We build distribution boards for workshops and large buildings, and need a two-pole circuit breaker for the main feed.
The maker is a switchgear firm that moulds plastics, stamps strip and assembles by the tray.

1. Volume: 200,000 a year.
2. Rating: 125 A continuous, 400 V, 50 Hz, breaking 6 kA, to IEC 60947-2. Impulse withstand 4 kV. Indoor boards, pollution degree 3.
3. Overload: carry 1.05 times rated current without tripping; trip within two hours at 1.3 times.
4. Short circuit: trip at once somewhere between 1,000 and 1,500 A, and never below.
5. An overcurrent in one pole opens both, even if someone holds the lever on.
6. Mounting: hat rail 35 x 7.5 to EN 60715. A unit comes off with a screwdriver while its neighbours stay.
7. Room: three modules of 18 mm, so 54 mm wide. The front passes the board's 46 mm cover slot (DIN 43880). At most 100 mm high and 90 mm deep, with lever and release in any position.
8. Cables: 16 to 50 mm² at both ends, feed at the top and load at the bottom. A 10 mm round gauge must enter. Screws are tightened to 3.5 N m from the front.
9. One lever for both poles, worked with a finger at no more than 50 N.
10. Each pole shows on or off at the front. Welded contacts must never show off.
11. IP20 with cables fitted. Hot gas must not leave toward the operator.
12. Heat: no more than 25 W in all at rated current.
13. Limits at the maker: the tool room can take on one pair of case moulds, and the line has time for one hand adjustment per pole.

**Design reasoning**

## What 125 A and 6 kA ask of a 27 mm pole

Two poles share 54 mm, so each gets 27. Three loads shape the inside:

- **Steady current.** 25 W in all leaves 12.5 W a pole, or 12.5 / 125² = 0.8 mΩ from cable to cable. The path must be short and thick.
- **Short circuit.** The arc must leave the contacts at once, and its gas must go down and out, away from the front.
- **Clamping.** An M6 screw at 3.5 N m pulls about 3.5 / (0.2 x 0.006) = 2.9 kN. Plastic cannot hold that for years, so it must stay in metal.

## Choices that set the layout

| Question | Taken | Alternative, at the brief's limits | Why it loses |
|---|---|---|---|
| Case | two like poles, riveted together | one case for both poles | its two halves would house different poles, each with its own seats, vents and fittings |
| Overload sensing | bimetal brazed to a brass heater | current through the bimetal | 31 mm of 8 mm² strip at 1.1 µΩm is 4.3 mΩ: 67 W a pole |
| Magnet | two turns | one turn | a quarter of the pull: a spring of about 1.6 N, about as much as the latch's own 1.5 N at the rod, so friction would set the trip current |
| | | three turns | 3 x 5.5 + 5 = 21.5 mm of coil; the yoke has 19.4 inside |
| Arc plates | nine, at 1.7 pitch | five in the same length | six gaps instead of ten, so 40% less arc voltage |

The terminals take the two ends of each pole. The magnet and the arc plates lie beside each other low down, the switch mechanism above them and the thermal release at the upper rear. The load current thus runs from top to bottom.

## Closing by hand, opening without it

The lever turns 61° and pushes a wire link. The link bears on a catch, and the trip lever's tooth holds that catch. While it holds, the carrier turns 17.5° and closes the contacts. If it lets go, the link loses its seat and the pole opens whatever the hand does.

The link's force of about 52 N passes only 1.4 mm from the catch's pin, and the nose is 9 mm out. The tooth carries 52 x 1.4 / 9 = 8 N, which a moulded lever can hold and a bimetal can release. The overlap is 0.7 mm.

One main spring opens the pole and presses the tips. Closed, it is 11.1 mm long: 6.1 N/mm x 6.7 mm = 41 N. It acts 6.3 mm from the arm's pin and the tips are 19.5 mm away, so they get 13 N by geometry. Play and give in the toggle should bring this to 10 or 11 N. The open gap is 5.6 mm.

A coupler joins the two trip levers. It has 7° of play, but a lever rides 17.5° round with its opening carrier, so the second pole follows the first.

## Two ways to trip

**Overload.** The bimetal's tip should rise 1.5 mm at 150 A: 0.5 of gap, 0.7 to free the catch and 0.3 of its own bending. Rise goes with current squared, so it is 1.1 mm at 131 A and 1.8 mm at 163 A. A set screw bends the heater's span and takes up the scatter. It is the one hand adjustment.

**Short circuit.** The plunger has 4.2 mm to its core. At 1,000 A the peak is 2,830 ampere-turns, and µ0 x 2,830² x 22.9 mm² / (2 x 4.2²) gives 6.5 N. The spring holds 1.27 N/mm x 5.2 mm = 6.6 N. The rod meets the latch after 0.3 mm; there the two ask 7.0 + 1.5 = 8.5 N, which the same sum reaches near 1,060 A. The rod first frees the catch; then a hammer on the trip lever knocks the contact arm open.

## Leading the arc down and the gas out

Two steel runners carry the arc's ends from the tips into the plates. Fibre barriers close both sides. Ten gaps at about 25 V give 250 V a pole, or 500 V in series against a line peak of 566 V. That limits the current, but the arc still needs the current zero to go out. Gas leaves through three ducts of 3.6 x 7.6 mm, 82 mm² in all, in the lower end.

## Clamping, rail and front

The screw bears on the copper plate and draws a folded steel cage up round the cable, so the 2.9 kN closes within metal. The cage opens 11 x 10.6 mm.

The rail recess is 35.5 mm. A fixed hook takes the upper lip and a sprung clip the lower; its 2.5 mm of travel clears its 1.8 mm grip. Nothing holds a pulled clip down, so one screwdriver could not free two clips in turn. A bar below the case therefore joins them, with a slot for the screwdriver in its middle. The nose is 45 mm high. A green flag covers the 2.5 mm window when off and rises about 4 mm when on, which uncovers a red fin on the carrier.

## Materials and processes at 200,000 a year

| Pieces | Material | Process | What it asks of the shape |
|---|---|---|---|
| Base, cover | PA6-GF30 V0 | injection moulding | 0.5° draft on walls over 3 mm; the base needs slides for its vents, the cover a straight pull |
| Side plugs | PA6-GF30 V0 | injection moulding | gate on the hidden back |
| Handle, flag; tie bar | PA6 V0; PA6 | injection moulding | cored drum; gates off sliding faces |
| Carrier, trip lever, coupler, bobbin | PBT-GF30 V0 | injection moulding | clean latch face |
| Catch | PA6-GF30 V0 | injection moulding | gate at the hub |
| Windows, label cover | PC | injection moulding | window parted along its ridges, off the clear faces; label cover drawn lengthwise from its middle |
| Rail clip, clip bar | acetal | injection moulding | clip flat, gated on its pull tab; bar parted along its snap legs, with a slide for its slot |
| Terminal plates, arm, fixed contact | copper ETP | stamping | flat blanks; only the fixed contact is bent, at an inner radius of 1.6 |
| Coil | copper ETP | winding of flat bar | inner radius of 4 for 3 mm bar |
| Heater; bimetal | brass C260; bimetal strip | stamping | flat faces for brazing |
| Runners, yoke, splitters, setting bracket | steel DC01 | stamping | holes of yoke and bracket clear of their bends |
| Cage | mild steel S235, case hardened | stamping, folding, tapping | lapped roof for 3 mm of thread |
| Contact tips | AgSnO2 | pressing and sintering | plain block, silver back |
| Core, plunger, pivot pins; push rod | C10C steel; brass | cold heading | no undercuts |
| Terminal screws | 23MnB4 | cold heading, thread rolling | plain head with a cross recess, no undercut |
| Chute cheeks, arc barriers | vulcanised fibre | die cutting | flat outlines |
| Link | C45 steel | wire bending, hardening | centre-line radius of one wire diameter |
| Springs | spring steel; stainless for handle, latch and plunger | coiling | closed ends or straight legs |
| Rivets | brass C260 tube | sawing, rolling over | counterbores for the flares |

Bought: handle pins ISO 2338 2.5 x 24, set screws ISO 4026 M3 x 8 and 16 mm² copper braid.

## Building a pole on its side

1. Braze the current path and tips, and weld the braid, outside the case.
2. Fit bobbin, plunger, rod, spring and core into coil and yoke. Stack the splitters between their cheeks.
3. Glue the window into the base. Lay in chute, lower barrier, magnet with its terminal, and flag.
4. Lay in the switch, trip lever and thermal release as one group. Add pin, return spring, handle, link, latch spring and rail clip, then the cover.
5. Set the thermal screw under current through the cable entry and lock it with lacquer.
6. Join the poles over the coupler, roll the rivets, and fit plugs, clip bar, tie bar and label cover.

## Check against the brief

The model that follows still lacks the changes asked for below, which hold up its release.

1. **200,000 a year:** every made piece suits volume tools, but the output isn't shown. One pair of moulds must give 400,000 bases and as many covers; cavities, cycle times and setting stations have to be worked out.
2. **Rating:** not met once the tips have worn by 0.65 mm, as the last paragraph says. 6 kA can only be proved on a test bench. The open gap of 5.6 mm exceeds the 3 mm that 4 kV asks; the other clearances, and creepage at pollution degree 3, are still to be worked out.
3. **Overload:** to be tested. The bimetal has only 0.4 mm between holding at 131 A and tripping at 150 A.
4. **1,000 to 1,500 A:** to be tested. The sum gives about 1,060 A, close to the lower limit, and leaves out the gap between plunger and yoke. That gap must go into the sum, and the spring be matched to it, before release.
5. **Both poles, lever held:** met by the linkage: the second trip lever is turned 17.5 - 7 = 10.5°, and 5° frees its catch. The second pole opens slightly later.
6. **Rail and exchange:** met; one screwdriver in the clip bar pulls both clips at once, against 2 x 1.8 N/mm x 5 mm = 18 N from their springs, while the other hand swings the unit off. The bar is 36 mm long and stays clear of the neighbours.
7. **Room:** 45 mm nose, 87 mm high with the clips pulled and about 80 mm deep at mid-swing: met. The width is 54.0 mm nominal with nothing in hand, so each pole must be drawn narrower by its moulding spread: open.
8. **Cables:** the 10 mm gauge enters the cage's 11 x 10.6 mm: met. 3.5 N m: missed on paper, because the cage's floor works hard in bending beside its shutter. Even spread evenly, 2.9 kN gives 2,900 x 10.6 / 12 / (7.5 x 1.5² / 6) = 910 MPa. S235 yields at 235, and case hardening isn't shown to make up for that. The floor must be thicker, and then be tested.
9. **Lever force:** at most 2 x 52 x 4.8 / 15 = 33 N, plus the return springs: to be tested.
10. **Indication:** to be tested. Welded tips still let the carrier back about 6°, which brings the flag down to the window's edge. A steeper eye in the flag must give it more lift.
11. **IP20:** to be tested with the finger. The gas ducts point down; that nothing blows out round the lever at 6 kA is to be tested too.
12. **Heat:** about 20 W estimated, to be tested.
13. **One pair of case moulds, one adjustment:** met; both poles use the same base and cover, and only the thermal screw is set.

The weakest point is contact wear. Overtravel should be about 1.1 mm cold but only 0.65 mm at rated heat, since the toggle runs through plastic parts. I keep the plastic for a light, insulated mechanism, but tips worn by more than that lose their pressure, overheat and can start a fire. The link must therefore be made longer, until the overtravel at rated heat exceeds the wear; an endurance test must confirm it. That costs lever force, and the latch's reset must be worked out again.

design.py (build123d, millimetres) builds the pieces and their assembly, and ends with product, the parts list, where each made piece names the folder of its shop programs. Its other words: bodies: what moves as one, the first standing still; joins: how the copies of a body hold; joints: a tree, each at 0 in the pose drawn; after: joints that move first; stops: copies that meet at the end of a range; order: each copy with the way it comes from, and how far; show: about six seconds of the product at work; stands: false if it is held, hung or bolted down; mounted: what a wall, door or bench holds; yearly: how many are made in a year; spec: the ratings, loads, sizes and flows of such a product; tools: tool points with their payload. Part 1 of 2:

FILE: design.py
"""Two-pole 125 A thermal-magnetic circuit breaker for a 35 mm hat rail, switched off."""
from contextlib import contextmanager
from math import acos, atan2, cos, degrees, radians, sin, tan

from build123d import *


# A pole is drawn lying on its base: X from the back to the front, Y up, Z from the base's outer face to the cover's.

# Case
PITCH, HEIGHT, SHOULDER, FRONT, NOSE = 27, 80.5, 50, 66.5, 45
MID = HEIGHT / 2
NOSE_LOW, NOSE_TOP = MID - NOSE / 2, MID + NOSE / 2
FLOOR, WALL, RIB, DRAFT = 2, 1.8, 1.2, 0.5
CORNER_R, ROOT_R, RIB_R, SEAT_R = WALL / 2, 0.8, 0.5, 0.4  # fillets in the base: wall to wall, wall to floor, ribs, main spring's seat
SHUT_OFF, GATE_SINK = 3, 0.5  # lean of faces where mould steel shuts on steel; room for a gate's vestige
GLUE_GAP, KNURL_PRESS = 0.03, 0.02  # glue line of windows and side plugs; interference of pins before they are knurled
SEAM, REAR_SEAM, SEAM_STEP = 18, 13.5, 12
RELIEF, PAD, LIP = 0.8, 3.6, 1.3  # sunk rear of each side; height of inner pads; the nose's lip round the cover, thick enough to fill
RIVETS = [(9, MID - 19), (9, 70), (62.8, MID - 18.8), (62.8, MID + 18.8)]
RIVET_D, RIVET_WALL, RIVET_BOSS, FLARE_D, BORE_D, BORE_DEPTH = 3, 0.4, 5.4, 4.4, 5.4, 2
PORT_D, PORT_DEPTH = 10, 2
PLUG_CHAMFER, PLUG_GATE, PLUG_GROOVE = 0.3, 3.6, 1.6  # the side plug's lead-in, its gate from the axis, and the groove that takes its vestige
WINDOW_Y, WINDOW_H, WINDOW_L = 44, 2.5, 8
WINDOW_LEAN = (WINDOW_L - FLOOR) * tan(radians(SHUT_OFF))
# DIN foot for a hat rail 35 x 7.5 to EN 60715
RAIL_FLOOR, RAIL_RECESS, RAIL_SLOT, RAIL_GRIP = 5, 35.5, 1.15, 1.5
RAIL_LOW, RAIL_TOP = MID - RAIL_RECESS / 2, MID + RAIL_RECESS / 2
GUIDE_LOW, GUIDE_SIDE, CLIP_BACK, CLIP_T, CLIP_DROP = 4.6, 3, 1.5, 2.7, 4
CLIP_STEM, CLIP_SHOULDER, CLIP_SEAT, CLIP_GRIP, CLIP_TRAVEL, CLIP_RAMP, CLIP_LAND = 6, 17, 7.5, 1.8, 2.5, 0.35, 0.4
CLIP_SLOT, CLIP_BAR_L, CLIP_BAR_TOP, CLIP_BAR_T, CLIP_LEG, CLIP_BARB = (-2.9, -2.6, 2.9, -0.6), 36, 1.2, 3, 0.8, 0.25

# Terminals for 16 to 50 mm2
SCREW_YS = (MID - 31, MID + 31)
SCREW_D, SCREW_L, THREAD_L, HEAD_D, HEAD_H, CROSS_L, CROSS_W, CROSS_DEPTH = 6, 15.5, 14.5, 9, 3.1, 6.4, 1.3, 2.2
KEYHOLE_D, KEYHOLE_DEPTH, KEYHOLE_DISH, ACCESS_D = 12.3, 2, 0.9, 6.7
PLATE_X, PLATE_T, PLATE_W, PLATE_NECK, PLATE_END = 26, 2, 10, 8, 6.6
GROOVES, GROOVE_L, GROOVE_W, GROOVE_DEPTH = (-3.7, 0, 3.7), 6.6, 0.6, 0.2  # bite into the cable
PLATE_FRONT = PLATE_X + PLATE_T
LOAD_PLATE_L, LINE_PLATE_L = 16.2, 13  # from the screw inward
CAGE_T, CAGE_R, CAGE_W, CAGE_L, CAGE_OPEN, CAGE_TRAVEL, SHUTTER_L, SHUTTER_W = 1.5, 1.2, 10.6, 11, 11, 9, 4.3, 7.4
CAGE_REAR = PLATE_X - CAGE_OPEN - CAGE_T
POCKET, PARTITION = 5.75, 1.5  # half length of a cage's pocket; the wall behind it

# Handle, tie bar and label cover; radii are measured along the lever
HANDLE = Vector(61.5, 31.25)
OFF, SWING, DRUM_R, DRUM_W, CHEEK_R, OPENING = -28, 61, 7.3, 12, 8, 6
HANDLE_HEAD_W, HANDLE_TIP, HANDLE_T, HUB_D, PIN_D = 19.4, 14.4, 3.4, 6.4, 2.5
BAR_L, BAR_IN, BAR_OUT, BAR_T, BAR_LIP_R, BAR_LIP, LABEL_L = 52, 10.5, 16.3, 6.4, 13.5, 4.6, 32
SNAP_R, SNAP_PLACE = 12.5, 5.5
SNAP_ROOM = 0.2  # past the label cover's barbs
KEY_L, KEY_DEPTH, SPRING_ARBOR = 4, 1, 6.6  # the label cover's key behind the finger lip; the top of the boss in the handle's spring

# Mechanism as it stands when closed, measured from its pivot
PIVOT = Vector(50.5, 56)
CRANK_R, CRANK_ON, LINK_D, LINK_Z = 4.8, 98, 1.8, 21.4
LINK_EYE, CATCH_PIN, ARM_PIN = Vector(10.3, -5.1), Vector(11.7, -2.3), Vector(-10, -4)
FINGER, LEVER_POST = Vector(-8, 0.5), Vector(1, -5.7)
ARM_Z, ARM_T, CARRIER_Z, CARRIER_T, LEVER_Z, LEVER_T, FLAG_TOP = 10, 3, 13.2, 2.8, 16.2, 3.2, 9
SHAFT_D, TRUNNION_D, BOSS_D, ARBOR_D, POST_D, FINGER_D, STUD_D, BLADE = 4.2, 7, 4.6, 5, 2.2, 2.4, 1.7, (1.6, 3.6)
PIN_L, PIN_SHOULDER, SHANK_D, SLOT_PLAY = 9, 3.3, 2, 0.3
OPEN, OVERTRAVEL = -17.5, 9.5  # the carrier on its stop, where the tips stand 5.6 apart; the arm's rock, of which play and give in the toggle take two thirds
NOSE_R, LATCH_LAP, TRIP_ANGLE, COUPLER_PLAY, TAIL_Y, FLAG_SLANT = 9, 0.7, 7.5, 7, -12, -30
SPRING_SEAT, SPRING_LEAN, MAIN_SPRING = Vector(6.3, -4), 6, dict(wire=0.9, outer=6, active_coils=8, free_length=17.8, fitted_length=13.5)
CLIP_SPRING = dict(wire=0.4, outer=2.6, active_coils=13, free_length=12, fitted_length=CLIP_SHOULDER - CLIP_SEAT)
PLUNGER_SPRING = dict(wire=0.5, outer=3.8, active_coils=12, free_length=18.2, fitted_length=13)  # with the latch, it holds 1000 A and yields to 1250 A
RETURN_SPRING = dict(wire=0.5, radius=3.7, pitch=0.6, angle=1225, legs=(10.5, 5.2))
LATCH_SPRING = dict(wire=0.4, radius=2.9, pitch=0.5, angle=1490, legs=(5.6, 4.4))

# Current path and arc chute
CONTACT, FIXED_TIP, MOVING_TIP, TIP_T, CONTACT_Z, CONTACT_W = Vector(21, 46), (5, 5), (6, ARM_T), 1.2, ARM_Z + ARM_T / 2, 8
HEATER_T, HEATER_R, HEATER_X, HEATER_Y, HEATER_LOW, HEATER_TOP = 1.2, 1, 10.5, 56, 47.5, 63.8
BIMETAL_T, BIMETAL_W, BIMETAL_TIP_W, BIMETAL_TAPER, BIMETAL_GAP, BIMETAL_Z = 1, 8, 5, (22, 30), 0.5, 20.7
AMPS, SETTING_X, SETTING_D, SETTING_L, BRACKET_T = 125, 17, 3, 8, 1.5
COIL_X, COIL_Y, COIL_Z, COIL_R, COIL_T, COIL_W, COIL_PITCH, COIL_TURNS = 35, 23.5, 13, 5.5, 3, 5, 5.5, 2
YOKE_LOW, YOKE_TOP, YOKE_T, YOKE_W = 18.3, 40.7, 1.5, 12
BOBBIN_D, CORE_D, CORE_L, CORE_BORE, PLUNGER_D, PLUNGER_L, PLUNGER_STROKE, ROD_D, ROD_L = 7.8, 6, 8.8, 4, 5.4, 10, 4.2, 2, 21
CHUTE_X, CHUTE_L, CHUTE_LOW, CHUTE_H, CHUTE_W = 8, 16.4, 25, 11.5, 17.2
SPLITTERS, SPLITTER_PITCH, SHEET, LUGS, LUG_W, CHAMBER_TOP = 9, 1.7, 0.8, (2.6, 8.9), 2, 55.2


def turned(point, angle):
    return Vector(point).rotate(Axis.Z, angle)


def bearing(vector):
    return degrees(atan2(vector.Y, vector.X))


def knee(a, length_a, b, length_b):
    """Where two bars that are pinned at a and b meet."""
    span = (b - a).length
    return a + turned((length_a, 0), bearing(b - a) - degrees(acos((length_a**2 + span**2 - length_b**2) / (2 * length_a * span))))


def leg_against(post, d, wire, radius, **_):
    """How far a torsion spring is turned when its first leg bears on a post."""
    return bearing(post) + degrees(acos((radius + (wire + d) / 2 - 0.02) / post.length))


def opposite(points):
    """The same corners at the other end of the case."""
    return [(x, HEIGHT - y, *r) for x, y, *r in reversed(points)]


def crank_at(handle):
    return HANDLE + turned((CRANK_R, 0), CRANK_ON - SWING + handle)


def eye_at(handle):
    """The catch's eye as seen from its pin, while the carrier lies on its stop."""
    return knee(CATCH_OPEN, (LINK_EYE - CATCH_PIN).length, crank_at(handle), LINK_L) - CATCH_OPEN


def catch_at(handle):
    return bearing(turned(eye_at(handle), -bearing(eye_at(0))))


# The toggle: closed, the crank stands 8 degrees past dead centre. Off, it has drawn the catch clear of the trip lever's tooth, so that the latch resets
ARM_OPEN, CATCH_OPEN = (PIVOT + turned(pin, OPEN) for pin in (ARM_PIN, CATCH_PIN))
LINK_L = (PIVOT + LINK_EYE - crank_at(SWING)).length
CRANK_OPEN, EYE_OPEN = crank_at(0), CATCH_OPEN + eye_at(0)
LATCHED, COLLAPSE = bearing(LINK_EYE - CATCH_PIN) + OPEN - bearing(eye_at(0)), catch_at(SWING)
LATCH = knee(Vector(), (CATCH_PIN.length**2 - NOSE_R**2) ** 0.5, CATCH_PIN, NOSE_R)  # here the catch's nose pushes straight at the pivot
AT_HANDLE, AT_CARRIER = Pos(HANDLE) * Rot(Z=OFF), Pos(PIVOT) * Rot(Z=OPEN)
AT_ARM = Pos(ARM_OPEN) * Rot(Z=OPEN + OVERTRAVEL)
SPRING_TOP = ARM_OPEN + turned(SPRING_SEAT, OPEN + OVERTRAVEL)
SPRING_FOOT = SPRING_TOP - turned((0, MAIN_SPRING["fitted_length"]), SPRING_LEAN)
HANDLE_SPRING_AT, LATCH_SPRING_AT = leg_against(Vector(RIVETS[2]) - HANDLE, RIVET_BOSS, **RETURN_SPRING), leg_against(turned(LEVER_POST, OPEN), STUD_D, **LATCH_SPRING)
HANDLE_POST = turned((RETURN_SPRING["radius"] + (RETURN_SPRING["wire"] + STUD_D) / 2, 3.5), HANDLE_SPRING_AT + RETURN_SPRING["angle"])
STOP_EDGE = Vector(3, -8.5), Vector(10, -14.2)  # of the carrier

CASE_END = [(26, 1.5), (28, 0.7), (43, 0.7), (44, 0), (SHOULDER, 0, 1), (SHOULDER, NOSE_LOW), (FRONT, NOSE_LOW, 1.8)]
CASE = [*CASE_END, *opposite(CASE_END), (0, HEIGHT - 1.5, 1), (0, RAIL_TOP - RAIL_GRIP, 1), (RAIL_FLOOR - RAIL_SLOT, RAIL_TOP - RAIL_GRIP, 0.5),
        (RAIL_FLOOR - RAIL_SLOT, RAIL_TOP), (RAIL_FLOOR, RAIL_TOP), (RAIL_FLOOR, GUIDE_LOW), (8, GUIDE_LOW), (8, 3.3), (6, 3.3), (6, 1.5)]
END_IN, SHOULDER_IN, BACK_IN, FRONT_IN = SCREW_YS[0] - POCKET, SHOULDER - KEYHOLE_DEPTH - RIB, RAIL_FLOOR + WALL, FRONT - WALL
ROOM_END = [(SHOULDER_IN, END_IN), (SHOULDER_IN, NOSE_LOW + WALL), (63, NOSE_LOW + WALL), (FRONT_IN, MID - 19)]
ROOM = [(9, END_IN), *ROOM_END, *opposite(ROOM_END), (BACK_IN, HEIGHT - END_IN), (BACK_IN, 6.2), (9, 6.2)]
PARTITION_IN = SCREW_YS[0] + POCKET + PARTITION
GAS_WEB = RIVETS[1][0], RIVETS[1][1] - 2.4, CAGE_REAR - 0.6, RIVETS[1][1] + 2.4  # keeps the arc's gas from the line terminal
SUNK = [(-1, -1), (22, -1), (22, 18, 4), (12.5, 27, 4), (7.5, 27, 2), (7.5, 63, 1.5), (14, 64, 4), (22.5, 73.5, 4), (22.5, 82), (-1, 82)]
VENT_TOP, DUCT_W, DUCT_FRONT, CAGE_BED = 7.5, 3.6, 24.5, SEAM - CAGE_W / 2 - CAGE_T - 0.15
# X from and to, Z from and to, how deep, which end. The upper vent airs the line terminal; three ducts under the load terminal cool the arc's gas and let it out
VENTS = [(8, 15.5, 2.6, VENT_TOP, END_IN + 0.5, 1),
         *[(x - DUCT_W, x, FLOOR + 0.2, CAGE_BED - RIB, PARTITION_IN + RIB + RIB_R, -1) for x in (DUCT_FRONT - k * (DUCT_W + RIB) for k in range(3))]]
BARRIER = [(BACK_IN + 0.2, CHUTE_LOW + CHUTE_H + 0.1), (PLATE_FRONT - 0.1, CHUTE_LOW + CHUTE_H + 0.1), (PLATE_FRONT - 0.1, 50), (23, CHAMBER_TOP), (12, CHAMBER_TOP),
           (12, HEATER_LOW - 0.4), (BACK_IN + 0.2, HEATER_LOW - 0.4)]
BARRIER_ZS = CONTACT_Z - CONTACT_W / 2 - SHEET, CONTACT_Z + CONTACT_W / 2


@contextmanager
def layer(root, tip, mode=Mode.ADD, draft=None):
    """A sketch, extruded from Z = root to Z = tip. Walls over 3 high get draft: a rib narrows toward its tip, a pocket widens."""
    with BuildSketch(Plane.XY.offset(root), mode=Mode.PRIVATE) as sketch:
        yield
    way = Vector(0, 0, tip - root)
    angle = DRAFT * (way.length > 3.01) if draft is None else draft
    solids = [Solid.extrude(face, way) for face in sketch.sketch.faces()]
    if angle:
        neutral, angle = Plane((0, 0, root), z_dir=way), -angle if mode == Mode.SUBTRACT else angle
        solids = [s.draft([f for f in s.faces() if abs(f.normal_at().Z) < 0.5], neutral, angle) for s in solids]
    add(solids, mode=mode)


@contextmanager
def ribs(shell, tip):
    """Ribs on a shell's floor, filleted to the floor and to the walls that they meet."""
    with layer(FLOOR, tip):
        yield
    fillet(shell.edges(Select.NEW), RIB_R)


def outline(corners, mode=Mode.ADD):
    """A polygon; a third number rounds that corner."""
    face = Face(Wire.make_polygon([corner[:2] for corner in corners]))
    for x, y, *radius in corners:
        if radius and radius[0]:
            face = face.fillet_2d(radius[0], [face.vertices().sort_by_distance((x, y))[0]])
    add(face if face.normal_at().Z > 0 else -face, mode=mode)


def rect(x0, y0, x1, y1, mode=Mode.ADD, r=0):
    outline([(x0, y0, r), (x1, y0, r), (x1, y1, r), (x0, y1, r)], mode)


def discs(d, *centres, mode=Mode.ADD):
    with Locations(*centres):
        Circle(d / 2, mode=mode)


def bar(a, b, width, mode=Mode.ADD):
    a, b = Vector(a), Vector(b)
    with Locations((a + b) / 2):
        SlotCenterToCenter((b - a).length, width, rotation=bearing(b - a), mode=mode)


def bends_of(path):
    """The angle at each corner of a centre line, left turns positive."""
    ways = [bearing(Vector(b) - Vector(a)) for a, b in zip(path, path[1:])]
    return [(b - a + 180) % 360 - 180 for a, b in zip(ways, ways[1:])]


def strip(path, t, r, z0, z1):
    """Sheet t thick, bent along a centre line with inner radius r."""
    sides = {1: [], -1: []}
    way = bearing(Vector(path[1]) - Vector(path[0]))
    for point, bend in zip(path, [0, *bends_of(path), 0]):
        for side, corners in sides.items():
            corner = Vector(point) + turned((0, side * t / 2 / cos(radians(bend / 2))), way + bend / 2)
            corners.append((corner.X, corner.Y, bend and (r if bend * side > 0 else r + t)))
        way += bend
    with layer(z0, z1, draft=0):
        outline(sides[-1] + sides[1][::-1])


def spun(profile):
    """A round piece from its (radius, height) corners."""
    with BuildPart() as piece:
        with BuildSketch(Plane.XZ):
            outline(profile)
        revolve(axis=Axis.Z)
    return piece.part


def at_end(y, end):
    """A height at the bottom of the case (end -1), or its like at the top (end 1)."""
    return MID + end * (MID - y)


def lid(play, mode=Mode.ADD):
    """The cover's nose, or its recess in the base's lip."""
    inset = LIP + play
    outline([(43, NOSE_LOW + inset), (FRONT - inset, NOSE_LOW + inset, 2.4), (FRONT - inset, NOSE_TOP - inset, 2.4), (43, NOSE_TOP - inset)], mode)


def make_rooms(cover):
    """The hollows between the shell's walls, rivet bosses and partitions."""
    with BuildPart() as rooms:
        with layer(FLOOR, PITCH, draft=-DRAFT):
            outline(ROOM)
            rect(1.5, RAIL_TOP + 1.5, RAIL_FLOOR, HEIGHT - END_IN)
            discs(RIVET_BOSS, *RIVETS, mode=Mode.SUBTRACT)
            for x, y in RIVETS[:2]:
                rect(RAIL_FLOOR + 1, y - RIVET_BOSS / 2, x, y + RIVET_BOSS / 2, Mode.SUBTRACT)
            for end in (-1, 1):  # pockets of the cages
                inner, rear = SCREW_YS[0] + POCKET, CAGE_REAR - 0.2
                outline([(x, at_end(y, end)) for x, y in [(rear - RIB, 2), (rear, 2), (rear, inner), (47, inner), (47, inner + PARTITION), (rear - RIB, inner + PARTITION)]], Mode.SUBTRACT)
            if not cover:
                rect(*GAS_WEB, Mode.SUBTRACT)
                offset(amount=-CORNER_R)
                offset(amount=CORNER_R)
        if not cover:
            fillet(rooms.edges().group_by(Axis.Z)[0], ROOT_R)
    return rooms.part


def make_half(cover):
    """What base and cover have in common, from the outer face at Z = 0 to the seam. The base has the walls of the nose; the cover lies between them."""
    seam = PITCH - SEAM if cover else SEAM
    nose = (SHOULDER - 0.25, NOSE_LOW - 0.1, 70, NOSE_TOP + 0.1)
    with BuildPart() as half:
        with layer(0, FLOOR):
            outline(CASE)
            if cover:
                rect(*nose, Mode.SUBTRACT)
                lid(0.1)
                rect(HANDLE.X, HANDLE.Y - OPENING + 0.1, FRONT, HANDLE.Y + OPENING - 0.1)
        with layer(FLOOR, REAR_SEAM if cover else PITCH):
            outline(CASE)
            discs(RIVET_D + 0.1, *RIVETS, mode=Mode.SUBTRACT)
            if cover:
                rect(*nose, Mode.SUBTRACT)
        add(make_rooms(cover), mode=Mode.SUBTRACT)
        with layer(FLOOR, PAD):
            discs(BORE_D + 2, *RIVETS[2:])
            discs(PORT_D + 2.4, PIVOT)
            discs(HUB_D + 2.6, HANDLE)
            lid(0.1, Mode.INTERSECT)
            discs(BORE_D - 0.2, *RIVETS[2:])
            discs(BORE_D + 2, *RIVETS[:2])
            discs(RIVET_D + 0.2, *RIVETS, mode=Mode.SUBTRACT)
        # Guide of the rail clip
        with layer(GUIDE_SIDE, REAR_SEAM):
            rect(0, GUIDE_LOW + 0.2, RAIL_FLOOR + 0.5, RAIL_LOW)
        with layer(GUIDE_SIDE + 1.4, REAR_SEAM, Mode.SUBTRACT):
            rect(CLIP_BACK - 0.05, 0, CLIP_BACK + CLIP_T + 0.05, MID)
        # Dished keyhole recess, screw hole, cable entry and slots for the cage's shutter and the terminal plate at each end
        for end, y in zip((-1, 1), SCREW_YS):
            face = Plane((SHOULDER - KEYHOLE_DEPTH, y, seam), x_dir=(0, 1, 0), z_dir=(1, 0, tan(radians(DRAFT))))
            with BuildSketch(face):
                rect(0, -ACCESS_D / 2, end * 12, ACCESS_D / 2)
            extrude(amount=3, mode=Mode.SUBTRACT)
            with Locations(face * Pos(Z=KEYHOLE_DEPTH)):
                Cone(KEYHOLE_D / 2 - KEYHOLE_DISH, KEYHOLE_D / 2 + KEYHOLE_DISH, 2 * KEYHOLE_DEPTH, mode=Mode.SUBTRACT)
            with Locations(face):
                Cylinder(ACCESS_D / 2, 2 * RIB + 0.2, mode=Mode.SUBTRACT)
            for half_width, front in [(6, PLATE_X - 1), (PLATE_W / 2 - 0.6, PLATE_X + 0.5)]:  # open past the plate's face; only its corners rest on the shell
                with layer(seam - half_width, seam + 1, Mode.SUBTRACT, draft=DRAFT):
                    rect(PLATE_X - CAGE_OPEN + 6 - half_width, at_end(-1, end), front, at_end(END_IN + 1, end))
            with layer(seam - SHUTTER_W / 2 - 0.4, seam + 1, Mode.SUBTRACT):
                rect(SEAM_STEP - 0.5, at_end(END_IN, end), CAGE_REAR, at_end(END_IN + 3.5, end))
            with layer(seam - PLATE_W / 2 - 0.05, seam + 1, Mode.SUBTRACT):
                rect(PLATE_X - 0.02, y, PLATE_FRONT + 0.02, y + end * (PLATE_END + 0.05))
            with layer(seam - PLATE_NECK / 2 - 0.05, seam + 1, Mode.SUBTRACT):
                rect(PLATE_X - 0.02, y - end * 5, PLATE_FRONT + 0.02, y - end * 8)
        # Outer face: sunk rear, pocket and lug for an accessory, corings, counterbores and the trip port
        with layer(RELIEF, 0, Mode.SUBTRACT):
            outline(SUNK)
        with layer(PORT_DEPTH, 0, Mode.SUBTRACT):
            discs(PORT_D, PIVOT)
        with layer(1.35, 0, Mode.SUBTRACT):
            rect(4.5, 75.8, 20, 82, r=0.5)
            rect(9, 77.3, 11.5, 83, Mode.SUBTRACT)
            for x0, x1, y in [(19.5, 29, 63.7), (30.5, 36, 64.3), (37.5, 43.5, 64.3), (24.5, 29.5, 17.7), (31, 36, 17.7), (37.5, 42.5, 17.7)]:
                rect(x0, y - 0.6, x1, y + 0.6, r=0.3)
            rect(24, 64, 25.2, 66)
            for end in (-1, 1):
                for y0, y1 in [(1.2, 5), (6.5, 11.7), (13.2, 17)]:
                    rect(47.3, at_end(y0, end), 49, at_end(y1, end), r=0.3)
        with layer(BORE_DEPTH, 0, Mode.SUBTRACT):
            discs(BORE_D, *RIVETS)
        with layer(0, PAD, Mode.SUBTRACT, draft=0):
            discs(RIVET_D + 0.1, *RIVETS)
            discs(SHAFT_D + 0.1, PIVOT)
        with layer(1.4, PAD, Mode.SUBTRACT):
            discs(PIN_D + 0.05 * cover, HANDLE)
        # T-slot at the top of the back
        with layer(8, PITCH, Mode.SUBTRACT):
            rect(2, 76, 4.5, 82)
        with layer(11.5, PITCH, Mode.SUBTRACT):
            rect(-1, 73, 3, 82)
    return half.part


def add_cheek():
    """The rib with its hole for a sealing wire, and the curved cheek beside the handle."""
    x, y, edge = HANDLE.X, HANDLE.Y, OPENING - 0.1
    with layer(FLOOR, PAD):
        discs(14, (x + 1.8, y))
        rect(x + 2, y - edge, x + 10, y + edge, Mode.INTERSECT)
        discs(1, (x + 7.7, y), mode=Mode.SUBTRACT)
    with layer(PAD, (PITCH - DRUM_W) / 2 - 0.2):
        discs(2 * CHEEK_R, HANDLE)
        rect(x + 3.5, y - edge, x + 10, y + edge, Mode.INTERSECT)
        discs(12.6, HANDLE, mode=Mode.SUBTRACT)
        rect(x + 7.15, y - 0.8, x + 10, y + 0.8, Mode.SUBTRACT)


def window_section(grow=0.0):
    """Widest in the middle, so that the window can leave neither forward nor back."""
    half = [(FRONT_IN, WINDOW_H / 2), (FRONT - WALL / 2, WINDOW_H / 2 + 0.3), (FRONT, WINDOW_H / 2)]
    outline([(x, WINDOW_Y + h + grow) for x, h in half] + [(x, WINDOW_Y - h - grow) for x, h in half[::-1]])


def make_vent(x0, x1, low, top, depth, end):
    """The opening of a vent, drawn toward its end of the case."""
    with BuildPart() as vent:
        with BuildSketch(Plane((0, at_end(depth, end), 0), x_dir=(1, 0, 0), z_dir=(0, end, 0))):
            rect(x0, -end * low, x1, -end * top)
        extrude(amount=30, taper=-DRAFT)
    return vent.part


def add_clip_rib(y):
    with layer(GUIDE_SIDE + 1.4, REAR_SEAM - CLIP_STEM - 0.1, draft=0):
        rect(0.5, y - RIB, RAIL_FLOOR, y)


def clear_link(root, tip):
    """Room for the link where it stands when off"""
    with layer(root, tip, Mode.SUBTRACT):
        bar(CRANK_OPEN, EYE_OPEN, LINK_D + 1)


def clear_plug_gate():
    """A groove in the port's floor, for the vestige of the side plug's gate"""
    with layer(PORT_DEPTH + GATE_SINK, PORT_DEPTH, Mode.SUBTRACT):
        discs(2 * PLUG_GATE + PLUG_GROOVE, PIVOT)
        discs(2 * PLUG_GATE - PLUG_GROOVE, PIVOT, mode=Mode.SUBTRACT)


def make_base():
    at_spring, screen, high = Pos(SPRING_FOOT) * Rot(Z=SPRING_LEAN), COIL_X + YOKE_W / 2 + SEAT_R, PITCH - PAD - 0.1
    with BuildPart() as base:
        add(make_half(cover=False))
        with layer(SEAM, PITCH + 1, Mode.SUBTRACT):
            rect(-1, -1, SHOULDER - 0.2, 82)
            rect(SHOULDER - 1, -1, 52, NOSE_LOW - 0.1)
            rect(SHOULDER - 1, NOSE_TOP + 0.1, 52, 82)
        with layer(REAR_SEAM, PITCH, Mode.SUBTRACT):
            rect(-1, -1, SEAM_STEP, 82)
        with layer(PITCH - PAD, PITCH + 1, Mode.SUBTRACT):  # for the cover, and the punch that rolls the rivets over
            lid(0)
            discs(BORE_D, *RIVETS[2:])
        with layer(PAD, PITCH, Mode.SUBTRACT):
            discs(12.6, HANDLE)
        with layer((PITCH - DRUM_W) / 2 - 0.2, PITCH + 1, Mode.SUBTRACT):
            discs(2 * DRUM_R + 0.3, HANDLE)
            rect(HANDLE.X + 3, HANDLE.Y - OPENING, 72, HANDLE.Y + OPENING)
        add_cheek()
        clear_link(LINK_Z - LINK_D, PITCH)
        with layer(REAR_SEAM, PITCH - PAD):  # back wall and bosses run on into the cover, for creepage to the rail and the rivets
            rect(RAIL_FLOOR + 0.2, RIVETS[0][1], BACK_IN - 0.2, RIVETS[1][1])
            for x, y in RIVETS[:2]:
                discs(RIVET_BOSS - 0.3, (x, y))
                rect(RAIL_FLOOR + 0.2, y - RIVET_BOSS / 2 + 0.15, x, y + RIVET_BOSS / 2 - 0.15)
            discs(RIVET_D + 0.3, *RIVETS[:2], mode=Mode.SUBTRACT)
        with layer(FLOOR, SEAM):
            rect(*GAS_WEB)
            discs(RIVET_D + 0.8, RIVETS[1], mode=Mode.SUBTRACT)
        with layer(WINDOW_L, 0, Mode.SUBTRACT, draft=0):
            window_section()
        for root, tip, draft, depth in [(FLOOR, WINDOW_L, SHUT_OFF, 0), (WINDOW_L, PITCH - PAD, DRAFT, WINDOW_LEAN)]:  # the inner edges of the window's slot lean
            with layer(root, tip, Mode.SUBTRACT, draft):
                rect(FRONT_IN - 0.5, WINDOW_Y - 2 - depth, FRONT_IN + depth, WINDOW_Y + 2 + depth)
        for root, tip in [(FLOOR, 0), (FLOOR, SEAM - 2)]:  # grooves on the lower shoulder
            with layer(root, tip, Mode.SUBTRACT):
                for y in (-2.3, 0, 2.3):
                    rect(SHOULDER - 1.5, SCREW_YS[0] + y - 0.55, 51, SCREW_YS[0] + y + 0.55)
        with layer(VENT_TOP, SEAM, Mode.SUBTRACT):
            rect(8, HEIGHT - 2.2, 11.5, 82)
        # The gas leaves the chute into a room that is walled off from the load plate and the seam, and then by the ducts
        with layer(FLOOR, CAGE_BED):
            rect(VENTS[-1][0] - RIB, END_IN - 0.5, DUCT_FRONT + RIB, PARTITION_IN)
        with ribs(base, CAGE_BED):  # the cages slide on these
            for y in SCREW_YS:
                rect(17, y - 3.6, 47, y - 3.6 + RIB)
                rect(17, y + 3.6 - RIB, 47, y + 3.6)
        with layer(FLOOR, REAR_SEAM):
            rect(BACK_IN - 0.5, PARTITION_IN - 0.5, VENTS[-1][0] - 0.5, RIVETS[0][1] - 2)
        with layer(FLOOR, SEAM):
            rect(SEAM_STEP + 0.1, PARTITION_IN - 0.5, DUCT_FRONT + RIB, PARTITION_IN + 0.6)
        with layer(FLOOR, high):
            rear, front, boss, chute = VENTS[-1][0] - 0.5, DUCT_FRONT + 0.1, RIVETS[0][1] - 2, CHUTE_LOW + 1.2
            outline([(BACK_IN + 0.1, PARTITION_IN), (front + 1.3, PARTITION_IN), (front + 1.3, chute), (front, chute), (front, PARTITION_IN + RIB, RIB_R),
                     (rear, PARTITION_IN + RIB, RIB_R), (rear, boss), (BACK_IN + 0.1, boss)])
        for vent in VENTS:
            add(make_vent(*vent), mode=Mode.SUBTRACT)
        # Seats of the inner parts
        add_clip_rib(CLIP_SEAT)
        with layer(PAD, SPRING_ARBOR):  # centres the handle's spring
            discs(HUB_D, HANDLE)
            discs(PIN_D, HANDLE, mode=Mode.SUBTRACT)
        with layer(PAD, 8.3):  # bearing of the carrier
            discs(TRUNNION_D + 3, PIVOT)
        with layer(FLOOR, CARRIER_Z + CARRIER_T):  # its loaded side stands as high as the link and the spring push
            rect(PIVOT.X - 2, PIVOT.Y + 2.5, PIVOT.X + 4.2, NOSE_TOP - 1)
        with layer(PAD, LEVER_Z, Mode.SUBTRACT):  # the play lies on the other side
            discs(TRUNNION_D + 0.1, PIVOT - Vector(0, 0.1))
        with layer(FLOOR, BARRIER_ZS[0]):  # tray of chute, arc barrier and yoke
            rect(BACK_IN - 0.5, CHUTE_LOW - 1.3, PLATE_FRONT + 0.4, CHUTE_LOW + CHUTE_H + 1.3)
            rect(CHUTE_X - 0.1, CHUTE_LOW - 0.1, CHUTE_X + CHUTE_L + 0.1, CHUTE_LOW + CHUTE_H + 0.1, Mode.SUBTRACT)
            rect(CHUTE_X + 2, CHUTE_LOW - 2, CHUTE_X + CHUTE_L - 1, CHUTE_LOW, Mode.SUBTRACT)
            rect(13, CHAMBER_TOP - 0.8, 23, CHAMBER_TOP + 0.5)
            rect(COIL_X - 4, YOKE_TOP + 0.1, COIL_X + 4, YOKE_TOP + 0.1 + RIB)
            for x in (COIL_X - 4, COIL_X + 4 - RIB):
                rect(x, PARTITION_IN - 0.5, x + RIB, YOKE_LOW - 0.1)
        with layer(FLOOR, ARM_Z - 0.4):  # wall of the arc chamber, with the braid behind it
            x, y = PLATE_FRONT + 0.1, CHAMBER_TOP + 0.1
            outline([(x, 45), (x + 1.1, 45), (x + 1.1, 50.5), (23.6, y + 1.1), (13, y + 1.1), (13, y), (23.1, y), (x, 50)])
        with layer(FLOOR, CONTACT_Z + CONTACT_W / 2):  # under the fixed contact
            rect(PLATE_X, 31, PLATE_FRONT - 0.2, 32.25)
        with layer(FLOOR, high):  # before the fixed contact; between the magnet and the main spring, which lie on opposite sides of the open contacts
            rect(PLATE_FRONT, YOKE_TOP + 0.1, PLATE_FRONT + 1.5, CONTACT.Y)
            rect(screen, SPRING_FOOT.Y - 3, screen + RIB, PIVOT.Y + TAIL_Y + 0.2)
            with Locations(at_spring):
                rect(-5.2, -2, 4.6, 0.08)
                rect(-7, -4, 7, -1.5, Mode.SUBTRACT)
        with ribs(base, BARRIER_ZS[0]):  # under the arc barrier
            rect(BACK_IN - 0.5, PAD_Y, PLATE_FRONT + 0.4, PAD_Y + RIB)
        with layer(FLOOR, CONTACT_Z + 3):  # pocket of the main spring
            rect(screen, YOKE_TOP, screen + RIB, CONTACT.Y)
            with Locations(at_spring):
                rect(3.2, -1, 4.6, 3.5)
        with layer(FLOOR, CONTACT_Z - 3.1):
            with Locations(at_spring):
                rect(-0.6, -0.5, 0.6, 5)
        with layer(FLOOR, CARRIER_Z + CARRIER_T):  # open stop of the carrier
            with Locations(AT_CARRIER * Pos(STOP_EDGE[0]) * Rot(Z=bearing(STOP_EDGE[1] - STOP_EDGE[0]))):
                rect(5, -4.35, 7, 0.1)
        floor = base.faces().filter_by_position(Axis.Z, FLOOR - 0.1, FLOOR + 0.1).sort_by(SortBy.AREA)[-1]
        seat = set(floor.inner_wires().sort_by(SortBy.LENGTH)[-1].vertices())  # spring's pocket and open stop, which take the blow of each opening
        fillet([edge for edge in base.edges() if seat & set(edge.vertices()) and edge.is_interior], SEAT_R)
        with layer(FLOOR, PITCH - PAD - 0.4):  # seat of the trip lever's spring
            x = PIVOT.X + LATCH_SPRING["radius"]
            rect(x, PIVOT.Y + 3, x + WALL, NOSE_TOP - 1)
        # Fillets where this seat, the tray, the gas room and the load cage's bed meet the walls
        corners = [(x + WALL, NOSE_TOP - WALL, PAD), (BACK_IN, CHUTE_LOW + CHUTE_H + 1.3, PAD), (BACK_IN, PARTITION_IN, PAD),
                   (VENTS[-1][0] - RIB, PARTITION_IN - 0.5, PAD), (CAGE_REAR, SCREW_YS[0], CAGE_BED)]
        fillet([base.edges().sort_by_distance(corner)[0] for corner in corners], RIB_R)
        with layer(FLOOR, PAD):  # guides of the flag
            for x in (FRONT_IN - 5, FRONT_IN - 2.3):
                rect(x, 41, x + 1, 56.8)
        with layer(FLOOR, PAD, Mode.SUBTRACT):  # its track keeps a square corner
            rect(FRONT_IN - 1.3, 41, FRONT_IN, 55.5)
        clear_plug_gate()
    return base.part


def make_cover():
    with BuildPart() as cover:
        add(make_half(cover=True))
        with layer(PITCH - SEAM, PITCH, Mode.SUBTRACT):
            rect(SEAM_STEP - 0.05, -1, 70, 82)
        with layer(PAD, PITCH, Mode.SUBTRACT):  # for the base's back wall
            rect(RAIL_FLOOR - 0.05, RIVETS[0][1] - RIVET_BOSS / 2 - 0.05, SEAM_STEP - 0.1, RIVETS[1][1] + RIVET_BOSS / 2 + 0.05)
        add_cheek()
        clear_link(PAD, SEAM)
        clear_plug_gate()
        with BuildSketch(Plane.YZ.offset(23)):
            outline([(HEIGHT, 2.2), (HEIGHT, -1), (HEIGHT - 3.2, -1)])
        extrude(amount=20, mode=Mode.SUBTRACT)
        with layer(PITCH - SEAM - 2.4, PITCH, Mode.SUBTRACT):  # notch beside the seam, at the root of the nose
            rect(SHOULDER - 1, NOSE_TOP - 0.2, SHOULDER + 1, NOSE_TOP + 0.5)
        # Keepers of the inner parts
        add_clip_rib(CLIP_SHOULDER - CLIP_TRAVEL)
        with Locations((HANDLE.X, HANDLE.Y, PAD)):  # leads the handle's pin in
            Cone(PIN_D / 2, PIN_D / 2 + 1, 1, mode=Mode.SUBTRACT)
        with layer(PITCH - BIMETAL_Z - SETTING_D / 2 - 0.3, PITCH, Mode.SUBTRACT):  # for the setting screw
            rect(SETTING_X - SETTING_D / 2 - 0.3, HEATER_TOP, SETTING_X + SETTING_D / 2 + 0.3, HEATER_TOP + 2)
        with layer(FLOOR, PITCH - SEAM):  # line plate; screen between the line cage's shutter and the rivet
            rect(PLATE_FRONT, SCREW_YS[1] - LINE_PLATE_L, PLATE_FRONT + 1.5, HEIGHT - PARTITION_IN + 0.5)
            rect(BACK_IN - 0.5, RIVETS[1][1] + 2.9, SEAM_STEP + 0.4, RIVETS[1][1] + 3.9)
        with layer(FLOOR, PITCH - LINK_Z - LINK_D / 2 - 0.2):  # link
            rect(58, 41, 63, 41 + RIB)
        with layer(FLOOR, PITCH - CONTACT_Z - CHUTE_W / 2 - SHEET - 0.1):  # chute
            for y in (CHUTE_LOW + 2, CHUTE_LOW + CHUTE_H - 2):
                rect(CHUTE_X + 1, y - RIB / 2, CHUTE_X + CHUTE_L - 1, y + RIB / 2)
        with layer(FLOOR, PITCH - CONTACT_Z - 3.1):  # main spring
            rect(SPRING_FOOT.X - 1.5, SPRING_FOOT.Y + 1, SPRING_FOOT.X + 1.5, SPRING_FOOT.Y + 2.5)
        with layer(FLOOR, PITCH - BARRIER_ZS[1] - SHEET - 0.05):  # arc barrier and fixed contact
            for y in (CHUTE_LOW + CHUTE_H + 0.3, PAD_Y):
                rect(BACK_IN + 0.2, y, PLATE_FRONT - 0.3, y + RIB)
        with layer(FLOOR, PITCH - ARM_Z - ARM_T - 0.5):  # wall between arc chamber and latch
            rect(PLATE_FRONT + 0.1, CONTACT.Y + 0.1, PLATE_FRONT + 0.1 + RIB, BIMETAL_Y - 1.5)
    return mirror(cover.part, Plane.XY.offset(PITCH / 2))


def make_window():
    """Z toward the front. Its outer end is sunk in the side of the case, for the gate's vestige"""
    with BuildPart() as window:
        with BuildSketch(Plane.ZY.offset(GATE_SINK)):
            window_section(-GLUE_GAP)
        extrude(amount=WINDOW_L - GATE_SINK)
    return window.part


def make_side_plug():
    bore, rim = 2.75, PORT_D / 2 - GLUE_GAP
    return spun([(bore, 0), (rim - 0.2, 0), (rim, PLUG_CHAMFER), (rim, PORT_DEPTH), (bore, PORT_DEPTH)])


RIVET_GRIP = 2 * (PITCH - BORE_DEPTH)


def make_rivet():
    bore, half = RIVET_D / 2 - RIVET_WALL, RIVET_GRIP / 2
    end = [(RIVET_D / 2, half), (FLARE_D / 2, half), (FLARE_D / 2, half + RIVET_WALL, 0.2), (bore, half + RIVET_WALL, 0.3)]
    return spun(end + [(r, -z, *round_) for r, z, *round_ in end[::-1]])


def make_rail_clip():
    # Drawn on its back: X across the pole, Y up, Z toward the lip of the hat rail
    tip, wide = RAIL_LOW + CLIP_GRIP, REAR_SEAM - GUIDE_SIDE - 1.55
    side = [(4.5, -CLIP_DROP, 2), (4.5, 2.6), (8, 2.6), (8, CLIP_SEAT - RIB), (CLIP_STEM, CLIP_SEAT - RIB), (CLIP_STEM, CLIP_SHOULDER), (wide, CLIP_SHOULDER), (wide, tip)]
    with BuildPart() as clip:
        with layer(0, CLIP_T):
            outline(side + [(-x, y, *r) for x, y, *r in side[::-1]])
            rect(*CLIP_SLOT, Mode.SUBTRACT)  # for the clip bar
        with BuildSketch(Plane.YZ):  # lead-in for the rail, and a ramp that wedges its lip against the foot
            outline([(tip - CLIP_GRIP, 0), (tip, 0), (tip, CLIP_T - CLIP_RAMP - CLIP_LAND)])
            outline([(tip - CLIP_TRAVEL, CLIP_T), (tip, CLIP_T - CLIP_RAMP), (tip, CLIP_T)])
        extrude(amount=PITCH, both=True, mode=Mode.SUBTRACT)
    return clip.part


def make_clip_bar():
    """Drawn like the two clips that it joins, with X = 0 between the poles. Its legs snap into their slots, and the pegs between the legs take the pull."""
    low, half, high = CLIP_SLOT[1:]
    edge, root = half - 0.05, CLIP_T + 0.5
    leg = [(edge - CLIP_LEG, root), (edge, root), (edge, -0.05), (half + CLIP_BARB, -0.05), (edge - 0.3, -1), (edge - CLIP_LEG, -1)]
    with BuildPart() as tie:
        with layer(CLIP_T, CLIP_T + CLIP_BAR_T):
            rect(-CLIP_BAR_L / 2, -CLIP_DROP, CLIP_BAR_L / 2, CLIP_BAR_TOP, r=0.5)
            rect(*CLIP_SLOT, Mode.SUBTRACT)  # for a screwdriver
        with BuildSketch(Plane.XZ.offset(-(low + high) / 2)):
            for x in (-PITCH / 2, PITCH / 2):
                rect(x - 1, 0, x + 1, root)
                for side in (-1, 1):
                    outline([(x + side * a, z) for a, z in leg])
        extrude(amount=(high - low) / 2 - 0.05, both=True)
    return tie.part


def make_coil_spring(wire, outer, fitted_length, **_):
    return spun([(outer / 2 - wire, 0), (outer / 2, 0), (outer / 2, fitted_length), (outer / 2 - wire, fitted_length)])


def wound(section, radius, pitch, angle, legs, hand=1):
    """Wire or bar coiled about Z from (radius, 0, 0), with a straight leg at each end; hand is -1 for a left-hand coil."""
    rise = pitch * angle / 360
    coil = Edge.make_helix(pitch, rise, radius, lefthand=hand < 0)
    start = Plane.XZ * Pos(radius, 0) * section
    with BuildPart() as piece:
        sweep(start, coil, is_frenet=True)
        extrude(start, legs[0], dir=(0, -hand, 0))
        extrude(Pos(Z=rise) * Rot(Z=hand * angle) * start, legs[1], dir=turned((0, hand), hand * angle))
    return piece.part


def make_torsion_spring(wire, **coil):
    return wound(Circle(wire / 2), **coil)


def make_handle():
    middle, crank, post = PITCH / 2, turned(CRANK_OPEN - HANDLE, -OFF), turned(HANDLE_POST, -OFF)
    high, low = (turned((FRONT - HANDLE.X - 0.05, side * (OPENING + 0.06)), -angle) for side, angle in [(1, OFF + SWING), (-1, OFF)])  # these meet the opening's edges
    neck = [(4, high.Y), (high.X, high.Y), (9.5, HANDLE_T / 2), (10, HANDLE_T / 2), (10, -HANDLE_T / 2), (9.5, -HANDLE_T / 2), (low.X, low.Y), (4, low.Y)]
    with BuildPart() as handle:
        for side in (-1, 1):
            with layer(middle, middle + side * DRUM_W / 2):
                Circle(DRUM_R)
                outline(neck)
            with layer(middle, middle + side * HANDLE_HEAD_W / 2):
                outline([(CHEEK_R + 0.4, HANDLE_T / 2), (CHEEK_R + 0.4, -HANDLE_T / 2), (SNAP_R - 1.6, -HANDLE_T / 2), (SNAP_R - 0.3, 0.5 - HANDLE_T / 2),
                         (SNAP_R + 0.05, 0.5 - HANDLE_T / 2), (SNAP_R + 0.05, -HANDLE_T / 2), (HANDLE_TIP, -HANDLE_T / 2, 0.8), (HANDLE_TIP, HANDLE_T / 2, 0.8)])
            with layer(middle + side * 0.8, middle + side * (DRUM_W / 2 + 0.1), Mode.SUBTRACT):  # corings
                Circle(DRUM_R - 1.4)
                bar((0, 0), crank * 2, 4, Mode.SUBTRACT)
                bar((0, 0), post * 2, 2, Mode.SUBTRACT)
                Circle(HUB_D / 2, mode=Mode.SUBTRACT)
            with layer(middle + side * DRUM_W / 2, PITCH - PAD - 0.2 if side > 0 else SPRING_ARBOR + 0.2):
                Circle(HUB_D / 2 - 0.1)
        with layer(middle - DRUM_W / 2, PAD + 0.3):  # bears on the return spring
            discs(STUD_D, post)
        with layer(middle + 2, PITCH, Mode.SUBTRACT):
            discs(LINK_D + 0.1, crank)
        for tip in (0, PITCH):
            with layer(middle, tip, Mode.SUBTRACT):
                Circle(PIN_D / 2 + 0.08)
    return handle.part


def make_tie_bar():
    """X along the bar, Z outward along the levers."""
    gap = (PITCH - HANDLE_HEAD_W) / 2 - 0.1
    with BuildPart() as tie:
        for tip in (BAR_IN, BAR_OUT):
            with layer(BAR_LIP_R, tip, draft=DRAFT):
                Rectangle(BAR_L, BAR_T)
        fillet(tie.edges().filter_by(Axis.X).group_by(Axis.Z)[-1], 2.7)
        with layer(BAR_LIP_R, BAR_OUT - 0.02):  # finger lip
            outline([(-19.5, -1), (-19.5, -2.9), (-LABEL_L / 2, -BAR_LIP), (LABEL_L / 2, -BAR_LIP), (19.5, -2.9), (19.5, -1)])
        with layer(BAR_LIP_R + KEY_DEPTH + 0.1, BAR_LIP_R, Mode.SUBTRACT):  # for the label cover's key
            rect(-KEY_L / 2 - 0.1, -BAR_LIP - 1, KEY_L / 2 + 0.1, 1 - BAR_LIP)
        with layer(HANDLE_TIP + 0.05, BAR_IN - 1, Mode.SUBTRACT):
            Rectangle(BAR_L + 2, HANDLE_T)
            for x in (-gap, gap - RIB):  # ribs between the handles, which leave the barbed wall free to spring
                rect(x, -0.6, x + RIB, 2, Mode.SUBTRACT)
        for x in (-SNAP_PLACE, SNAP_PLACE):
            with layer(HANDLE_TIP, BAR_OUT, Mode.SUBTRACT):
                rect(x - 2, -2.9, x + 2, -1.2)
            with BuildSketch(Plane.YZ.offset(x)):
                outline([(-2, SNAP_R), (0.45 - HANDLE_T / 2, SNAP_R), (0.45 - HANDLE_T / 2, SNAP_R - 0.3), (-2, SNAP_R - 2.2)])
            extrude(amount=1.7, both=True)
    return tie.part


def make_label_cover():
    top, low, front, wall = BAR_T / 2, -BAR_LIP, BAR_OUT, 1.35
    back, lip = BAR_IN - SNAP_ROOM, BAR_LIP_R - SNAP_ROOM
    with BuildPart() as label:
        for side in (-1, 1):
            with layer(0, side * LABEL_L / 2):
                outline([(back - wall, top - 0.6), (back - wall, top + wall, 0.5), (15, top + wall, 5), (front + wall, 2, 0.5), (front + wall, low - wall, 0.6),
                         (lip - wall, low - wall, 0.5), (lip - wall, low + 0.6), (lip, low + 0.6), (lip, low), (front, low), (front, 1.6),
                         (14.6, top, 3), (back, top), (back, top - 0.6)])
            with layer(0, side * KEY_L / 2):  # keeps it from sliding along the bar
                rect(lip - 0.5, low - 0.5, lip + KEY_DEPTH, low + 0.55)
    return label.part


LINK_LEG = LINK_Z - LEVER_Z - 0.2
PEG = turned((7, 0), -104)  # under the catch; a slot in the carrier ends its swing both ways


def make_link():
    with BuildPart() as link:
        with BuildLine(Plane.XZ) as path:
            FilletPolyline((0, -LINK_LEG), (0, 0), (LINK_L, 0), (LINK_L, -LINK_LEG), radius=LINK_D)
        with BuildSketch(Plane.XY.offset(-LINK_LEG)):
            Circle(LINK_D / 2)
        sweep(path=path.line)
    return link.part


def stop_slot(centre, peg, d, start, swing):
    """A curved slot whose sides clear a peg, and whose ends stop it after this swing."""
    short = degrees((SLOT_PLAY - 0.02) / peg.length)
    with BuildLine(mode=Mode.PRIVATE):
        arc = CenterArc(centre, peg.length, bearing(peg) + start + short, swing - 2 * short)
    SlotArc(arc, d + 2 * SLOT_PLAY, mode=Mode.SUBTRACT)


def make_carrier():
    fin, top = Vector(11.5, WINDOW_Y - PIVOT.Y), CARRIER_Z + CARRIER_T
    with BuildPart() as carrier:
        with layer(CARRIER_Z, top):
            Circle(TRUNNION_D / 2)
            rect(-8, -5.6, 4, -2)
            bar((0, 0), ARM_PIN, BOSS_D + 1)
            bar((0, 0), CATCH_PIN, BOSS_D)
            outline([(2, -2), (13.4, CATCH_PIN.Y), (13.8, -9), (13, STOP_EDGE[1].Y, 0.6), *[(p.X, p.Y, 1) for p in STOP_EDGE[::-1]]])
            stop_slot(CATCH_PIN, PEG, POST_D, COLLAPSE - LATCHED, -COLLAPSE)
        with layer(CARRIER_Z, PAD + 0.1):
            Circle(TRUNNION_D / 2)
        with layer(CARRIER_Z, PAD + 0.4):
            rect(fin.X - 0.7, fin.Y - 1.8, fin.X + 0.7, fin.Y + 1.2)  # shows in the window when closed
        with layer(CARRIER_Z, FLAG_TOP + 0.2):
            discs(BOSS_D, CATCH_PIN)
        with layer(FLAG_TOP + 0.2, FLAG_TOP - 2.8):  # drives the flag
            discs(STUD_D, CATCH_PIN)
        with layer(top, LEVER_Z + LEVER_T - 0.2):
            discs(BOSS_D, ARM_PIN)
        with layer(CARRIER_Z, 0, Mode.SUBTRACT):
            Circle(SHAFT_D / 2 + 0.2)  # the trip lever's shaft passes free, and bears in the shell
        with layer(top + PIN_SHOULDER - PIN_L - 0.2, PITCH, Mode.SUBTRACT, draft=0):
            Circle(SHAFT_D / 2 + 0.2)
            discs(SHANK_D - KNURL_PRESS, ARM_PIN, CATCH_PIN)
    return carrier.part


def make_catch():
    """The link's 52 N pass 1.4 from its pin, so its nose puts only 8 N on the trip lever's tooth. The arc behind the nose holds the lever tripped until the handle is down."""
    cam = [turned(LATCH - CATCH_PIN, angle) for angle in (0.1, 30, 62)]
    with BuildPart() as catch:
        with layer(LEVER_Z, LEVER_Z + LEVER_T - 0.2):
            with BuildLine() as edge:
                ThreePointArc(*cam)
                Polyline(cam[2], (2, -1), (0, 0), cam[0])
            make_face(edge.edges())
            Circle(BOSS_D / 2)
            Circle(PIN_D / 2 + 0.05, mode=Mode.SUBTRACT)
            discs(LINK_D + 0.1, LINK_EYE - CATCH_PIN, mode=Mode.SUBTRACT)
        with layer(LEVER_Z, CARRIER_Z + 1):
            discs(POST_D, PEG)
    return catch.part


def make_trip_lever():
    """The push rod strikes under its tail. That frees the catch in 5 degrees, and then the hammer on the tail knocks the contact arm open."""
    top, along = LEVER_Z + LEVER_T - 0.2, (CATCH_PIN - LATCH).normalized()
    tooth, heel = LATCH + along * LATCH_LAP, LATCH - along * 2
    hammer = turned(ARM_PIN + turned(ARM_BELLY[0] * 0.7 + ARM_BELLY[1] * 0.3, OVERTRAVEL), TRIP_ANGLE)
    tail = [(-17, TAIL_Y + 1.7), (-17, TAIL_Y, 0.4), (-11.4, TAIL_Y)]
    with BuildPart() as lever:
        with layer(LEVER_Z, top):
            Circle(ARBOR_D / 2)
            outline([(0, 0), (0, 2), (-11, 2.2, 3), (-14.5, -3, 3), *tail, (heel.X, heel.Y), (tooth.X, tooth.Y)])
            stop_slot((0, 0), ARM_PIN, BOSS_D, 0, 2 * TRIP_ANGLE)  # the carrier's boss takes it along when the pole opens
        with layer(LEVER_Z, ARM_Z + 0.3):
            outline([*tail, (tail[-1][0], TAIL_Y + 1.5), (hammer.X, hammer.Y)])
        with layer(top, PITCH - FLOOR - 0.5):
            discs(FINGER_D, FINGER)
        with layer(top, PITCH - PAD - 0.2):  # its spring's arbor and post
            Circle(ARBOR_D / 2)
        with layer(top, PITCH - PAD - 0.5):
            discs(STUD_D, LEVER_POST)
        for root, tip, end in [(LEVER_Z, PORT_DEPTH, 0.2), (top, PITCH - PORT_DEPTH, PITCH - 0.2)]:
            with layer(root, tip):
                Circle(SHAFT_D / 2)
            with layer(tip, end):
                Rectangle(*BLADE, rotation=-OPEN)
        ends = lever.edges().group_by(Axis.Z)
        chamfer((ends[0] + ends[-1]).sort_by(SortBy.LENGTH)[:4], 0.4)  # leads the shaft into its bearings
    return lever.part


def make_coupler():
    # Keyed on one pole's blade. The other's has play, less than the turn of a lever whose pole has tripped and opened
    lost = radians(COUPLER_PLAY)
    with BuildPart() as coupler:
        with layer(0, PORT_DEPTH - 0.2):
            Circle(PORT_D / 2 - 0.5)
            Rectangle(BLADE[0] + 0.04, BLADE[1] + 0.04, mode=Mode.SUBTRACT)
        with layer(0, 0.2 - PORT_DEPTH):
            Circle(PORT_D / 2 - 0.5)
            Rectangle(BLADE[0] * cos(lost) + BLADE[1] * sin(lost), SHAFT_D, mode=Mode.SUBTRACT)
    return coupler.part


def make_flag():
    """The carrier's stud runs in a slanted eye, which lifts the flag by 4."""
    x, way = FRONT_IN - 0.1, turned((1, 0), FLAG_SLANT)
    plate, eye = (x - 1, WINDOW_Y - WINDOW_H / 2 - 0.1, x, CATCH_OPEN.Y + 0.4), (CATCH_OPEN - way * 0.2, CATCH_OPEN + way * 1.7)
    with BuildPart() as flag:
        with layer(PAD + 0.1, FLOOR + 0.1):
            rect(*plate)
        with layer(PAD + 0.1, FLAG_TOP):
            rect(*plate)
            bar(*eye, STUD_D + 2)
            bar(*eye, STUD_D + 0.15, Mode.SUBTRACT)
    return flag.part


PIVOT_PIN = [(0, 0.6), (1.9, 0.6, 0.2), (1.9, 0), (PIN_D / 2, 0), (PIN_D / 2, -PIN_SHOULDER), (SHANK_D / 2, -PIN_SHOULDER), (SHANK_D / 2, 0.3 - PIN_L), (SHANK_D / 2 - 0.2, -PIN_L), (0, -PIN_L)]


def make_pivot_pin():
    return spun(PIVOT_PIN)


def dowel(d, length):
    return [(0, 0), (0.4 * d, 0), (d / 2, d / 10), (d / 2, length - d / 10), (0.4 * d, length), (0, length)]


def make_handle_pin():
    return spun(dowel(PIN_D, 24))


ARM_HOLE = PIN_D + 0.12
ARM_TIP = CONTACT + Vector((FIXED_TIP[0] - MOVING_TIP[0]) / 2, TIP_T) - PIVOT - ARM_PIN
ARM_STOP, ARM_BELLY = turned(-ARM_PIN, -OVERTRAVEL).Y - TRUNNION_D / 2, (Vector(-10, -2.2), Vector(-1, -4.6))
ARM_SEAT = [SPRING_SEAT + turned(p, SPRING_LEAN - OPEN - OVERTRAVEL) for p in [(-3.2, 0), (-1.2, 0), (-1, -2), (1, -2), (1.2, 0), (3.4, 0)]]
